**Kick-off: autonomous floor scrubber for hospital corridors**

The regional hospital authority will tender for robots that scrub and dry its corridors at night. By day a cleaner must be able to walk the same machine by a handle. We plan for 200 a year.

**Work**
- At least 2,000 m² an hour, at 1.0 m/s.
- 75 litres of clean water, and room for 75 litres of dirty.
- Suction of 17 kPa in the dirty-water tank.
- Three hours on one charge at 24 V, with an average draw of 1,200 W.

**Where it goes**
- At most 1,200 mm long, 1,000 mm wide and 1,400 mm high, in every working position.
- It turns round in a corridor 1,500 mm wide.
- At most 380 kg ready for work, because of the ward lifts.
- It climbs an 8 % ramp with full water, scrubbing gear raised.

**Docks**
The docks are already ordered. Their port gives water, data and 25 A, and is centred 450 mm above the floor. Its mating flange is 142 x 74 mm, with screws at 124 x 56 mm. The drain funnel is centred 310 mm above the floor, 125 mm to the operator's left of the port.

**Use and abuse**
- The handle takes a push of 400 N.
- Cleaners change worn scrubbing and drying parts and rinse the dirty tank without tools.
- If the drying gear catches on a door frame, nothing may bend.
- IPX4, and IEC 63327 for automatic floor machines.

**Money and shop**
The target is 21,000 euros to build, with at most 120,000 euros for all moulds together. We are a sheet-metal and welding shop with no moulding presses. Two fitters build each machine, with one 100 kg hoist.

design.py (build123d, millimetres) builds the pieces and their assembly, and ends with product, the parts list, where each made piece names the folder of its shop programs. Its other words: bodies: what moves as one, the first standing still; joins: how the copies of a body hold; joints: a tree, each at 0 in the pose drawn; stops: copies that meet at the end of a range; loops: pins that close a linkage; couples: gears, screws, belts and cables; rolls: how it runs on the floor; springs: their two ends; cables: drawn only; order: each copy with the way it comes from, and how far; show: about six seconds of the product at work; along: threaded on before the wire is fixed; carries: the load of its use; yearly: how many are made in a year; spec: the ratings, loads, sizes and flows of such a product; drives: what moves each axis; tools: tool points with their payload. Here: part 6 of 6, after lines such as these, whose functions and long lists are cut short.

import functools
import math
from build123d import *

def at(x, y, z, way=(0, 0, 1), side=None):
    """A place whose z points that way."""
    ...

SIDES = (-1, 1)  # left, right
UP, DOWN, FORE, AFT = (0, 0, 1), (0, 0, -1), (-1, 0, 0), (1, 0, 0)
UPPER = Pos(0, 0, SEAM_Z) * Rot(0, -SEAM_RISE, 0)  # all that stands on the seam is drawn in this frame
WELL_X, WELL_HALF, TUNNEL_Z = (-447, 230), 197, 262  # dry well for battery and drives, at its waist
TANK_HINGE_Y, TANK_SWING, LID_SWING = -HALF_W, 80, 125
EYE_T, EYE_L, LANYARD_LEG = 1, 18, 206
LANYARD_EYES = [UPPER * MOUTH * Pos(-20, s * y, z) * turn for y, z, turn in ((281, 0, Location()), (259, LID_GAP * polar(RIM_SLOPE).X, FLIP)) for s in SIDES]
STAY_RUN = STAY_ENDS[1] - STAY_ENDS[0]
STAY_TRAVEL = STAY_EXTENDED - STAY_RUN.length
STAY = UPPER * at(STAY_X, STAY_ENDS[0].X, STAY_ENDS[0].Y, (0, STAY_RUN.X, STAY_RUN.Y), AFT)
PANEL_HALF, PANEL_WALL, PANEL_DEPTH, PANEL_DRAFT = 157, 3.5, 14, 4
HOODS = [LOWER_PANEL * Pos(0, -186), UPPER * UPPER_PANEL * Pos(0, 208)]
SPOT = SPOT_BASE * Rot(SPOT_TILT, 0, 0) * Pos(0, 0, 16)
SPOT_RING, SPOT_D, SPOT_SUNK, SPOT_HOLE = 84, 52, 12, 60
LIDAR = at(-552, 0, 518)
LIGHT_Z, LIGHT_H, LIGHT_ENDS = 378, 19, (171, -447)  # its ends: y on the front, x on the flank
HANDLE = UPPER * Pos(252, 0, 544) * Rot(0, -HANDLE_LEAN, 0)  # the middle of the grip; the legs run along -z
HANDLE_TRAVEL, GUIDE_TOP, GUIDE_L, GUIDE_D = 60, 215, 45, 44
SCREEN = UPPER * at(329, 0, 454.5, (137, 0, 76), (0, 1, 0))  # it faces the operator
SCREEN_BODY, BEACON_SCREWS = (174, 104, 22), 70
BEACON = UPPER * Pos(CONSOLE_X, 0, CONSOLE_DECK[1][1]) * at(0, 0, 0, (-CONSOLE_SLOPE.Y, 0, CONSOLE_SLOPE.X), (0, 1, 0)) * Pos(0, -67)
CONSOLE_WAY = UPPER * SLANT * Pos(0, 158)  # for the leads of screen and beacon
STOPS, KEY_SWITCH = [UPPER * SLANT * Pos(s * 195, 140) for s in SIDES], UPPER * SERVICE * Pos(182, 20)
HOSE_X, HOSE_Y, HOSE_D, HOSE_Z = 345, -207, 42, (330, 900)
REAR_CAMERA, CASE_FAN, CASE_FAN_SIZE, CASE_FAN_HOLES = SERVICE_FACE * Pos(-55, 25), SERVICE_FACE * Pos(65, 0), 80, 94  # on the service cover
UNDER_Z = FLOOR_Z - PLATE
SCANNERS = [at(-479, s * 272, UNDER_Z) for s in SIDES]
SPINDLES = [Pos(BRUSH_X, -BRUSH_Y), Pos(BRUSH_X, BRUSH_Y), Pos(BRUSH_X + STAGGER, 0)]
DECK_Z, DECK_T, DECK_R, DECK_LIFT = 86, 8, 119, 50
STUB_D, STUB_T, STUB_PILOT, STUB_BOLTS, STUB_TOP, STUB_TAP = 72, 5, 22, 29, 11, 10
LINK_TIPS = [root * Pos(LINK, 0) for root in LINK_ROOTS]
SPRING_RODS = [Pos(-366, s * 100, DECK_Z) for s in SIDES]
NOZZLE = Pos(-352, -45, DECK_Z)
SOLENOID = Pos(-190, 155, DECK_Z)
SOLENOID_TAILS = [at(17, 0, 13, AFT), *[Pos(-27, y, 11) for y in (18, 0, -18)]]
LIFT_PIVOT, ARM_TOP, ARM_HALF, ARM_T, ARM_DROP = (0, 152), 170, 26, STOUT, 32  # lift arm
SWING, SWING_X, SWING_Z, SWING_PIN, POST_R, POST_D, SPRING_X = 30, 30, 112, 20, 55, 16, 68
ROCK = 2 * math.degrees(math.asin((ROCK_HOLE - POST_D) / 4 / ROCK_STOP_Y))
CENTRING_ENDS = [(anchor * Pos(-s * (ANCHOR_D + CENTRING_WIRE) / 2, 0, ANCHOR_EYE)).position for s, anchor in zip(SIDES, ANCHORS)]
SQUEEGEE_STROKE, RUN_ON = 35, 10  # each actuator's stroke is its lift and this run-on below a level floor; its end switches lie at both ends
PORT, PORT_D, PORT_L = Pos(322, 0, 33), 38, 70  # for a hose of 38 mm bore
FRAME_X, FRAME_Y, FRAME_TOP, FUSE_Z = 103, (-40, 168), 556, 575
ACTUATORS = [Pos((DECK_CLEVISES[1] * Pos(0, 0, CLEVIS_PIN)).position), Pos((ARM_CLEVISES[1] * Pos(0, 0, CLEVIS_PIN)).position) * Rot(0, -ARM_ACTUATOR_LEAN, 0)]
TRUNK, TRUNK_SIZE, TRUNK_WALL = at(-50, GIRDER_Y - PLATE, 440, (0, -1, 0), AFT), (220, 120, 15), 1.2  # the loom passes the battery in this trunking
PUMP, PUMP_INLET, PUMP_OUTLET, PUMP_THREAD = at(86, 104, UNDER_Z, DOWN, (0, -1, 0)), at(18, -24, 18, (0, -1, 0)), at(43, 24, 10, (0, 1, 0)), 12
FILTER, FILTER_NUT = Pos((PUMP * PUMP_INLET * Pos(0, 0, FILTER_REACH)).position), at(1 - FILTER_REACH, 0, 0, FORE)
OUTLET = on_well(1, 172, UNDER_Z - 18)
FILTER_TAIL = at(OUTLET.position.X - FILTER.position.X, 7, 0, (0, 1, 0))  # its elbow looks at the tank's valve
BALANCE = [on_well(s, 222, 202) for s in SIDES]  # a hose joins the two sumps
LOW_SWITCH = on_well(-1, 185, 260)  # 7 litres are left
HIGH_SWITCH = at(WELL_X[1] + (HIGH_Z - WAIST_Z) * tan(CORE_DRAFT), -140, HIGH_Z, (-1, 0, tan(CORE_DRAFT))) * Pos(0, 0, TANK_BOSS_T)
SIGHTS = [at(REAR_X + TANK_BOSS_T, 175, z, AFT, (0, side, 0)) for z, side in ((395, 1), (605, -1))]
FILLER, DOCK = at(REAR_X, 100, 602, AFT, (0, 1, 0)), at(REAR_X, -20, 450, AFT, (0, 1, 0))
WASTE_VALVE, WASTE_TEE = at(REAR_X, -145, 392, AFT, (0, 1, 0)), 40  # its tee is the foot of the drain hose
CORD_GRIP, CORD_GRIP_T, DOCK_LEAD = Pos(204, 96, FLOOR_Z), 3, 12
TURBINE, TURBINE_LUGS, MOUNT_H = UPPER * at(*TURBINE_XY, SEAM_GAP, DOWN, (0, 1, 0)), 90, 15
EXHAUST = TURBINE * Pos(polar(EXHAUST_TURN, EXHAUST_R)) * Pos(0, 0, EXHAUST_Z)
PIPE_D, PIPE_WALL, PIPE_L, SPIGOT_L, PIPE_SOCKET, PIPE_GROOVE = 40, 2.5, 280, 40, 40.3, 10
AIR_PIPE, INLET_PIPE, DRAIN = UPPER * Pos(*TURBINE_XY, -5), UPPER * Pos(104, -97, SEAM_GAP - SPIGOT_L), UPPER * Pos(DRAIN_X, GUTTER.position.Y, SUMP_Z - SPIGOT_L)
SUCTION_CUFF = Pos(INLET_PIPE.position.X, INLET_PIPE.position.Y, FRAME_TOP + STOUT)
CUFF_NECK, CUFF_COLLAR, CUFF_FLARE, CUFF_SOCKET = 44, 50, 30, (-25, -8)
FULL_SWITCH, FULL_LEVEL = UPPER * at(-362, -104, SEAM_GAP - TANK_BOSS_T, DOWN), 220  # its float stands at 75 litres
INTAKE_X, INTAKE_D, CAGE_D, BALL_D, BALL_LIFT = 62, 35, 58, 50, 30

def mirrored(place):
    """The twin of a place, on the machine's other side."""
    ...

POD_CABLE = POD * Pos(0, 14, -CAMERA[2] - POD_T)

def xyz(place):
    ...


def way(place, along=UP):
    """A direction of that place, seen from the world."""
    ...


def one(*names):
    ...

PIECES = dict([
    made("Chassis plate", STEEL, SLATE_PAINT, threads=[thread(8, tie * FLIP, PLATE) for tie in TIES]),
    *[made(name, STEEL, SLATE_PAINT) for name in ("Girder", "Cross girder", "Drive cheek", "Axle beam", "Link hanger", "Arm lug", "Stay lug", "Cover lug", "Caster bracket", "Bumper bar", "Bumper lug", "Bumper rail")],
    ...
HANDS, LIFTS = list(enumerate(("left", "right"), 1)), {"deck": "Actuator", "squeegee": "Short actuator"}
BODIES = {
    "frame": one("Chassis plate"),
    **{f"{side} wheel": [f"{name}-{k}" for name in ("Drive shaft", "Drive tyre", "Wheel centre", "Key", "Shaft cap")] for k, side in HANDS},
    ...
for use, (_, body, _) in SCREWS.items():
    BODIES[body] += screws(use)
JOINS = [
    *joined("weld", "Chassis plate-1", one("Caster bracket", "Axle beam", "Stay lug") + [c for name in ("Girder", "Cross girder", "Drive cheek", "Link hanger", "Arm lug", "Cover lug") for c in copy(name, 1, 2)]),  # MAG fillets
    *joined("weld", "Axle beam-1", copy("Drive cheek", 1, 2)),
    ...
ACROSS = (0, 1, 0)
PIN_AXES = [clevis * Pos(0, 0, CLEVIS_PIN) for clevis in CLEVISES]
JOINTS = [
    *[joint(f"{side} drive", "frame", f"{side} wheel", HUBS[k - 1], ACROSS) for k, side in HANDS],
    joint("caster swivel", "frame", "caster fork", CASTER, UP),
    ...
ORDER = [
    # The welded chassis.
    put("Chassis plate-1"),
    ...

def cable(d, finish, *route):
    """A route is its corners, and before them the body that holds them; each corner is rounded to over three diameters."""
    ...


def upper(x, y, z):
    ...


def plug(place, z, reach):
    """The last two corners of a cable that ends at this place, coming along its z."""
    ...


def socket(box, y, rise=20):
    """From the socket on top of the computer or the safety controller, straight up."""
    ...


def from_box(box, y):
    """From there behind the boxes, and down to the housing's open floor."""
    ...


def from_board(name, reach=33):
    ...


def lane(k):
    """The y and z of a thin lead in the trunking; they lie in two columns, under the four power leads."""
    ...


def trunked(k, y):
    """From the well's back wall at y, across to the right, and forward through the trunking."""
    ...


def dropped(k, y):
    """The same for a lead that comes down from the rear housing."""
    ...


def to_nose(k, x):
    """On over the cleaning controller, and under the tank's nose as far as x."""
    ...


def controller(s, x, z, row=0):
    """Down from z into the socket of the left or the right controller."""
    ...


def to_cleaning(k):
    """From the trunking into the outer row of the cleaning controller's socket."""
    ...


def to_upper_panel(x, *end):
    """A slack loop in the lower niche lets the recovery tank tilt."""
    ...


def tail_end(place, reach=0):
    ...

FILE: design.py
RED, LEAD, DATA, CLEAR_HOSE = "#b3201c rubber", "black rubber", "#6a6d72 rubber", "#cfe0e4 plastic"
FEEDS = [tail_end(SOLENOID * place).position for place in SOLENOID_TAILS]
NIPPLES = [tail_end(place, DECK_Z + STUB_TOP).position for place in SPINDLES[:2]] + [tail_end(NOZZLE, 5).position]
ARCH, TRUNK_Y, DROP_X, FUSE_LEADS_Z = Vector(0, 0, 34), TRUNK.position.Y - TRUNK_SIZE[2] / 2, WELL_X[1] - 5, FUSE_Z + 16
BRIDGE_LEADS_Z = 253  # the leads of dock and waste valve pass close under the tank's back, to the right of the suction hose
PC, SAFETY = "Computer", "Safety controller"
# Rails. Power: battery, 24 V, 150 A fuse, contactor (35 mm2, 12 mm), then traction controller (2 x 40 A peak) and cleaning controller (100 A peak), each on two leads of 25 mm2 (10 mm).
# Charge: dock port, charger and 35 A fuse, 25 A on 2 x 4 mm2 (11 mm; 12 with the outdoor sheath). The mains unit plugs on to the dock port too.
# Control: 24 V through the 10 A fuse and the key switch (2 x 1 mm2) to the interface board, which feeds safety controller, lidar, lamps, screen, fan and converter, each by its own fuse.
# Logic: 12 V 8 A from the converter to computer and modem; 5 V from the computer's USB to the five cameras.
# Traction controller: both drive motors (2 x 4 mm2; 13 A rated, 40 A peak), their brakes and encoders, each on one hybrid cable of 12 mm.
# Cleaning controller: brush motor (31 A rated, 50 A peak; 2 x 6 mm2, 13 mm), turbine (19 A; 2 x 2.5 mm2, 9 mm), both actuators (4 A), pump, solenoid, the three level switches,
#   the waste valve, and the dock's data and inlet valve, which the high switch shuts.
# Safety controller: both scanners and both stop buttons in two channels; speed and direction from the traction controller's encoder outputs; hold-to-run, mode and reset from the screen's keys;
#   the charger's interlock; a link to the computer. It picks the scanners' fields by speed and mode. A field or the interlock takes the drives' torque off, and a stop button drops the contactor too.
#   Backward, as on to the dock, it allows 0.1 m/s and a quarter of the rated torque, and the computer stops for what the rear camera sees.
# Computer: lidar (Ethernet), cameras, screen, modem, the four lamp channels, and CAN to battery, charger and the two controllers.
# All that runs from the rear to the front lies in the trunking, so the battery lifts out once its plug is pulled. All but the 12 and 10 mm power leads have two cores or more.
CABLES = [
    *[cable(12, finish, (x, 70, 593), (x, y, 592), (104, y, FUSE_LEADS_Z)) for finish, x, y in ((RED, 22, 6), (LEAD, 44, 28))],  # battery
    cable(12, RED, (146, 47, FUSE_LEADS_Z), (200, 47, FUSE_LEADS_Z), (200, 88, 512), (161, 88, 512)),  # contactor
    *[cable(10, finish, *start, (x, TRUNK_Y, z), *end) for finish, start, x, z, end in (
        (RED, [(161, 112, 498), (195, 112, 498)], 195, 471, [(-215, TRUNK_Y, 471), *controller(1, -256, 471)]),
        (RED, [(161, 100, 498), (206, 100, 498)], 206, 460, [(-195, TRUNK_Y, 460), (-195, -158, 460), *controller(-1, -260, 460)]),
        (LEAD, [(146, 20, FUSE_LEADS_Z), (214, 20, FUSE_LEADS_Z)], 214, 493, [(-215, TRUNK_Y, 493), *controller(1, -267, 493)]),
        (LEAD, [(146, 8, FUSE_LEADS_Z), (214, 8, FUSE_LEADS_Z)], 214, 482, [(-195, TRUNK_Y, 482), (-195, -158, 482), *controller(-1, -272, 482)]))],  # controllers
    cable(11, RED, (169, 130, 436), (212, 130, 436), (200, -4, 500), (200, -4, FUSE_LEADS_Z), (146, -4, FUSE_LEADS_Z)),  # charger
    cable(DOCK_LEAD, LEAD, DOCK * Pos(0, -31, 14), (324, -20, 370), *[(x, 80, BRIDGE_LEADS_Z) for x in (324, 266)], *[CORD_GRIP * Pos(x, -16, DOCK_LEAD / 2 + 1.5) for x in (24, -57)], (147, 80, 268)),  # dock
    cable(6, RED, (146, 33, FUSE_LEADS_Z), (180, 33, FUSE_LEADS_Z), upper(200, 33, 35), upper(280, 135, 45), upper(280, 135, 116), KEY_SWITCH * Pos(-9, -4, -32)),  # control supply
    cable(6, RED, KEY_SWITCH * Pos(-9, 4, -32), upper(280, 135, 124), *from_board("24V IN", 55)[::-1]),
    cable(5, LEAD, *from_board("CONVERTER"), upper(192, -150, 160), upper(200, 105, 160), upper(166, 105, 160), upper(166, 105, 131)),  # converter
    cable(5, LEAD, upper(166, 124, 131), upper(166, 124, 152), upper(228, 124, 152), upper(228, 124, 326), *socket(PC, 124)[::-1]),
    cable(5, DATA, upper(161, 36, 131), upper(161, 36, 152), upper(228, 36, 152), upper(228, 36, 326), *socket(PC, 36)[::-1]),  # modem
    cable(5, LEAD, *from_board("SAFETY", 70), upper(230, -128, 321), *socket(SAFETY, -128)[::-1]),
    cable(5, DATA, *from_board("LAMP CONTROL", 66), upper(228, 42, 326), *socket(PC, 42)[::-1]),
    cable(4, LEAD, *from_board("FAN", 90), upper(300, -10, 104), CASE_FAN * Pos(-CASE_FAN_SIZE / 2, 4, -16)),
    cable(5, DATA, *socket(SAFETY, -72, 35), *socket(PC, 48, 30)[::-1]),
    cable(5, LEAD, *from_box(SAFETY, -98), upper(190, -60, -10), (180, 104, 612), (130, 104, 590), (130, 104, 533)),  # contactor coil
    cable(4, DATA, *from_box(SAFETY, -86), (186, -30, 470), (186, 22, 390), (134, 22, 390), (134, 42, 390)),  # the charger's interlock
    cable(5, DATA, *from_box(PC, 84), (186, 68, 620), (180, 68, 470), (184, 22, 376), (134, 22, 376), (134, 42, 376)),  # CAN: charger
    cable(5, DATA, *from_box(PC, 78), (200, 110, 612), (90, 110, 612), (70, 110, 593), (55, 110, 593)),  # battery
    cable(5, DATA, *from_box(PC, 114), *dropped(10, 114), *to_cleaning(10)),  # controllers
    cable(5, DATA, *controller(1, -285, 425, -1)[::-1], (-270, 60, 425), *controller(-1, -284, 425)),
    cable(5, DATA, *from_box(SAFETY, -92), *dropped(9, -92), (-190, *lane(9)), (-190, -150, lane(9)[1]), *controller(-1, -291, lane(9)[1])),  # encoders and torque off
    *[cable(5, LEAD, *socket(SAFETY, y, 44), *[place * Pos(0, 0, -z) for z in (68, 40)]) for y, place in zip((-134, -66), STOPS)],
    cable(5, DATA, *from_box(SAFETY, -118), *dropped(0, -118), *to_nose(0, -479), (-479, -150, 364), *plug(SCANNERS[0], 14, 70)),
    cable(5, DATA, *from_box(SAFETY, -106), *dropped(1, -106), *to_nose(1, -479), *plug(SCANNERS[1], 14, 70)),
    cable(4, LEAD, *from_board("LEFT"), *dropped(2, -112), *to_nose(2, -490), (-490, -215, LIGHT_Z), (-594, -190, LIGHT_Z)),  # the light strips' leads pass outside the column's ears
    cable(4, LEAD, *from_board("RIGHT"), *dropped(3, -99), *to_nose(3, -500), (-540, 203, LIGHT_Z), (-594, 190, LIGHT_Z)),
    cable(4, LEAD, *from_board("SPOT"), *dropped(4, -85), *to_nose(4, -500), *to_upper_panel(122, *plug(SPOT, -SPOT_SUNK - 30, -18))),
    cable(4, LEAD, *from_board("LIDAR"), *dropped(5, -60), *to_nose(5, -506), (-552, 24, 388), *plug(LIDAR * Pos(0, -3), 0, -60)),
    cable(5, DATA, *from_box(PC, 96), *dropped(6, 96), *to_nose(6, -512), (-552, 34, 392), *plug(LIDAR * Pos(0, 3), 0, -60)),
    cable(4, DATA, *from_box(PC, 102), *dropped(7, 102), *to_nose(7, -470), (-520, 0, 385), *plug(HOODS[0], -PANEL_WALL, -45)),
    cable(4, DATA, *from_box(PC, 108), *dropped(8, 108), *to_nose(8, -484), *to_upper_panel(128, *plug(HOODS[1], -PANEL_WALL, -38))),
    cable(4, LEAD, *from_board("BEACON", 85), upper(240, -5, 336), CONSOLE_WAY * Pos(-5, 0, -25), CONSOLE_WAY * Pos(-5, 0, 18), *plug(BEACON, 0, -17)),
    cable(4, LEAD, *from_board("SCREEN", 92), upper(246, -12, 330), CONSOLE_WAY * Pos(-2, -6, -25), CONSOLE_WAY * Pos(-2, -6, 24), *plug(SCREEN * Pos(-14, 0), -SCREEN_BODY[2], -20)),
    cable(6, DATA, *socket(PC, 54, 44), CONSOLE_WAY * Pos(4, 0, -40), CONSOLE_WAY * Pos(4, 0, 24), *plug(SCREEN, -SCREEN_BODY[2], -20)),
    cable(4, LEAD, *socket(SAFETY, -79, 55), CONSOLE_WAY * Pos(-1, 6, -40), CONSOLE_WAY * Pos(-1, 6, 24), *plug(SCREEN * Pos(0, 12), -SCREEN_BODY[2], -20)),  # the keys
    *[cable(4, DATA, *socket(PC, y, 54), *plug(place, 0, -55)) for y, place in ((66, POD_CABLE), (72, mirrored(POD_CABLE)))],
    cable(4, DATA, *socket(PC, 60), upper(244, 60, 320), *plug(REAR_CAMERA, 0, -60)),
    *[cable(12, LEAD, *start, (-418, s * 165, 165), (-330, s * 130, 199), (-160, s * 135, 199), (-104, s * 129, 150), (-56, s * 129, 150)) for s, start in zip(SIDES, (
        [*controller(-1, -327, 420)[::-1], (-418, -165, 420)], [*controller(-1, -313, 440)[::-1], (-392, -158, 440), (-392, 90, 440), (-418, 165, 440)]))],  # drives
    cable(13, LEAD, *controller(1, -327, 425)[::-1], (-421, 117, 425), (-421, 117, 316), "deck", (-245, 115, 291), (-245, 68, 291)),  # brush motor
    cable(5, LEAD, *controller(1, -309, 456, -1)[::-1], (-408, -42, 456), (-408, -42, 330), "deck actuator", (-379, -42, 330)),
    cable(5, LEAD, "squeegee actuator", ACTUATORS[1] * Pos(17, -42, -42), "frame", *trunked(11, -42), *to_cleaning(11)),
    cable(5, LEAD, *controller(1, -303, 446, -1)[::-1], (-426, 170, 456), (-426, 170, 185), (-330, 182, 201), (-150, 181, 201), (-100, 180, 152), (-60, 180, 152), (-58, 182, 202), (40, 185, 202),
          (86, 180, 180), (86, 154, 180)),  # pump
    cable(4, LEAD, *controller(1, -297, 402, -1)[::-1], (-410, 158, 402), (-410, 158, 170), (-330, 150, 125), (-270, 125, 170), "deck", (-190, 120, 120), (-190, 142, 120)),  # solenoid
    cable(9, LEAD, *controller(1, -277, 416)[::-1], (-215, 70, 416), (-205, -180, 416), (-205, -180, 570), (-275, -180, 570), (-275, -160, 440), "recovery tank", *plug(TURBINE * at(-46, 0, 120, FORE), 0, 50)),
    cable(4, LEAD, *controller(1, -291, 408, -1)[::-1], (-280, -186, 408), (-420, -186, 460), (-420, -186, 570), (-380, -186, 570), (-380, -170, 460), "recovery tank", *plug(FULL_SWITCH, 12, 120)),
    cable(4, LEAD, *plug(LOW_SWITCH, 12, 14)[::-1], (DROP_X, -176, 290), *trunked(12, -176), *to_cleaning(12)),
    cable(4, LEAD, *plug(HIGH_SWITCH, 12, 22)[::-1], *trunked(13, -130), *to_cleaning(13)),
    cable(5, DATA, DOCK * Pos(-30, -31, 14), (324, -50, 365), *[(x, 60, BRIDGE_LEADS_Z) for x in (324, DROP_X - 8)], *trunked(14, 60), *to_cleaning(14)),  # the dock's data and inlet valve
    cable(4, LEAD, *plug(WASTE_VALVE * at(30, -30, 14, AFT), 0, 45)[::-1], *[(x, 50, BRIDGE_LEADS_Z) for x in (324, DROP_X - 8)], *trunked(15, 50), *to_cleaning(15)),
    # Solution: valve to filter on hose of 10 x 14; then pump, solenoid and each brush on 6 x 10. Ear clamps hold all hoses on their tails; they are left out
    cable(14, CLEAR_HOSE, tail_end(OUTLET, 30), tail_end(FILTER * FILTER_TAIL)),
    cable(10, LEAD, tail_end(PUMP * PUMP_OUTLET), (-55, 51, 197), (-57, 170, 190), (-59, 170, 125), "deck", FEEDS[0] + (35, 0, 0), FEEDS[0]),
    cable(10, LEAD, "deck", FEEDS[1], FEEDS[1] + ARCH, NIPPLES[1] + ARCH, NIPPLES[1]),
    cable(10, LEAD, "deck", FEEDS[2], FEEDS[2] + ARCH, (-334, 150, 147), (-334, -130, 147), NIPPLES[0] + ARCH, NIPPLES[0]),
    cable(10, LEAD, "deck", FEEDS[3], FEEDS[3] + ARCH, (-338, 130, 142), (-338, 20, 139), NIPPLES[2] + ARCH, NIPPLES[2]),
    cable(14, CLEAR_HOSE, *[place * Pos(0, 7 + 20, 14) for place in SIGHTS]),
    cable(14, CLEAR_HOSE, *[tail_end(place, 8) for place in BALANCE]),
    # Dirty water: squeegee to the cuff under the recovery tank, and from that tank to the drain hose in a slack loop, which pays out as it tilts. Both are corrugated; they are drawn smooth
    cable(HOSE_D, "#1c1c1e rubber", "squeegee", PORT * Pos(0, 0, PORT_L), PORT * Pos(0, 0, PORT_L + 116), "frame", (225, -110, 244), (99, -190, 305), *plug(SUCTION_CUFF, CUFF_SOCKET[1], -101)),
    cable(38, "#1c1c1e rubber", "recovery tank", DRAIN, "frame", DRAIN * Pos(0, 0, -45), (189, -167, 428), (146, -97, 356), (81, -27, 283), (137, -147, 75),
          *plug(Pos(HOSE_X, HOSE_Y, HOSE_Z[0]), -WASTE_TEE, -87)),
    cable(4, "zinc steel", (0, -150, UNDER_Z), (62, -150, 190), (70, -150, 12), (130, -150, 2)),  # earthing chain
    *[cable(2, "stainless steel", "recovery tank", *[fixed * Pos(x, 0, 2.5) for x in (EYE_L, LANYARD_LEG)], "lid", *[moving * Pos(x, 0, 2.5) for x in (LANYARD_LEG, EYE_L)])
      for fixed, moving in zip(LANYARD_EYES[:2], LANYARD_EYES[2:])],  # the lid's lanyards
]

product = {
    "name": "Autonomous scrubber-drier",
    "yearly": 200,
    "pieces": PIECES,
    "bodies": BODIES,
    "joins": JOINS,
    "joints": JOINTS,
    "loops": [*[{"between": [f"link {k}", "deck"], "at": xyz(LINK_TIPS[k - 1]), "axis": list(ACROSS)} for k in (2, 3, 4)],
              {"between": ["stay tube", "recovery tank"], "at": xyz(STAY * Pos(0, 0, STAY_RUN.length)), "axis": way(UPPER, AFT)},
              {"between": ["deck actuator rod", "deck"], "at": xyz(PIN_AXES[0]), "axis": list(ACROSS)},
              {"between": ["squeegee actuator rod", "lift arm"], "at": xyz(PIN_AXES[2]), "axis": list(ACROSS)}],
    "couples": [{"follows": f"{side} brush", "drive": "middle brush", "between": [f"Brush pulley-{k}", "Drive pulley-1"], "belt": "Belt-1"} for k, side in HANDS]
    + [{"follows": "tension roller", "drive": "middle brush", "between": one("Idler roller", "Drive pulley"), "belt": "Belt-1", "crossed": True}],
    "stops": [*[{"joint": "squeegee swing", "at": s * SWING, "between": one("Stop post", "Swing stop")} for s in SIDES],
              *[{"joint": "squeegee rock", "at": s * ROCK, "between": ["Stop post-2", "Rock block-1"]} for s in SIDES],
              *[{"joint": "float", "at": end, "between": one("Float ball", "Float cage")} for end in (0, BALL_LIFT)],
              {"joint": "tank tilt", "at": 0, "between": one("Recovery tank", "Rest foot")},
              {"joint": "tank tilt", "at": TANK_SWING, "between": one("Stay tube", "Stay rod")},
              {"joint": "stay stroke", "at": STAY_TRAVEL, "between": one("Stay tube", "Stay rod")},
              {"joint": "lid", "at": 0, "between": one("Lid", "Lid gasket")},
              {"joint": "lid", "at": LID_SWING, "between": one("Lid", "Console")},  # its two lanyards go taut before this and take the load
              {"joint": "handle", "at": 0, "between": one("Spring pin", "Handle guide")},
              {"joint": "handle", "at": HANDLE_TRAVEL, "between": ["Spring pin-2", "Handle guide-1"]}],
    "springs": [*[{"copy": f"Deck spring-{k + 1}", "from": ["deck", xyz(place)], "to": ["frame", xyz(place * Pos(0, 0, UNDER_Z - DECK_Z))]} for k, place in enumerate(SPRING_RODS)],
                {"copy": "Arm spring-1", "from": ["lift arm", [SPRING_X, 0, ARM_TOP]], "to": ["frame", [SPRING_X, 0, UNDER_Z]]},
                {"copy": "Centring spring-1", "from": ["lift arm", xyz(Pos(CENTRING_ENDS[0]))], "to": ["swing arm", xyz(Pos(CENTRING_ENDS[1]))]}],
    "rolls": {"along": list(FORE), "wheels": [["left drive", "Drive tyre-1"], ["right drive", "Drive tyre-2"], ["caster roll", "Caster tyre-1"],
                                              ["left support roll", "Support wheel-1"], ["right support roll", "Support wheel-2"]]},
    "drives": [
        *[{"joint": f"{side} drive", "by": [f"Drive case-{k}", f"Drive shaft-{k}"], "rated": 20, "peak": 40, "speed": 573, "brake": True} for k, side in HANDS],
        {"joint": "middle brush", "by": one("Brush motor case", "Brush motor shaft"), "rated": 25, "peak": 50, "speed": 1260},
        *[{"joint": f"{what} lift", "by": one(f"{unit} case", f"{unit} rod"), "rated": 1000, "peak": 1500, "speed": 15, "brake": True} for what, unit in LIFTS.items()],
        {"joint": "turbine", "by": one("Turbine case", "Impeller"), "rated": 0.2, "peak": 0.5, "speed": 90000},
    ],
    "tools": [{"on": "Solution tank-1", "at": [-150, 0, 440], "payload_kg": 75}],
    "cables": CABLES,
    "order": ORDER,
    "show": [
        {"move": {"deck lift": DECK_LIFT, "squeegee lift": SQUEEGEE_STROKE}, "seconds": 0.8},
        {"move": {"deck lift": 0, "squeegee lift": 0}, "seconds": 0.8},
        {"light": True, "seconds": 0.2},
        {"move": {"roll": 600, "middle brush": -1800, "turbine": 3600, "squeegee swing": 20}, "seconds": 1.6, "steady": True},
        {"move": {"roll": 1100, "middle brush": -3240, "turbine": 7200, "squeegee swing": 0}, "seconds": 1.3, "steady": True},
        {"move": {"lid": 70, "handle": HANDLE_TRAVEL}, "seconds": 0.9},
        {"move": {"lid": 0, "handle": 0}, "seconds": 0.7},
        {"move": {"tank tilt": 70}, "seconds": 1},
        {"move": {"tank tilt": 0}, "seconds": 0.8},
    ],
    "carries": [{"on": one("Solution tank"), "newtons": 750}],
    "spec": {"size": [1050, None, 1200], "grams": 269000, "volts": 24, "watts": 1200, "run_hours": 3,
             "loads": [{"on": "Handle-1", "newtons": 400, "way": list(FORE), "at": xyz(HANDLE)}, {"in": "Recovery tank-1", "bar": 0.17}],
             "flows": [{"of": "air", "in": xyz(AIR_PIPE * Pos(INTAKE_X + CAGE_D, 0, PIPE_L - 10)), "out": xyz(EXHAUST * Pos(0, 0, -3)), "bore": 7},
                       {"of": "water", "in": xyz(DRAIN * Pos(-30, 0, 80)), "out": xyz(DRAIN * Pos(0, 0, 3)), "bore": 30}]},
}
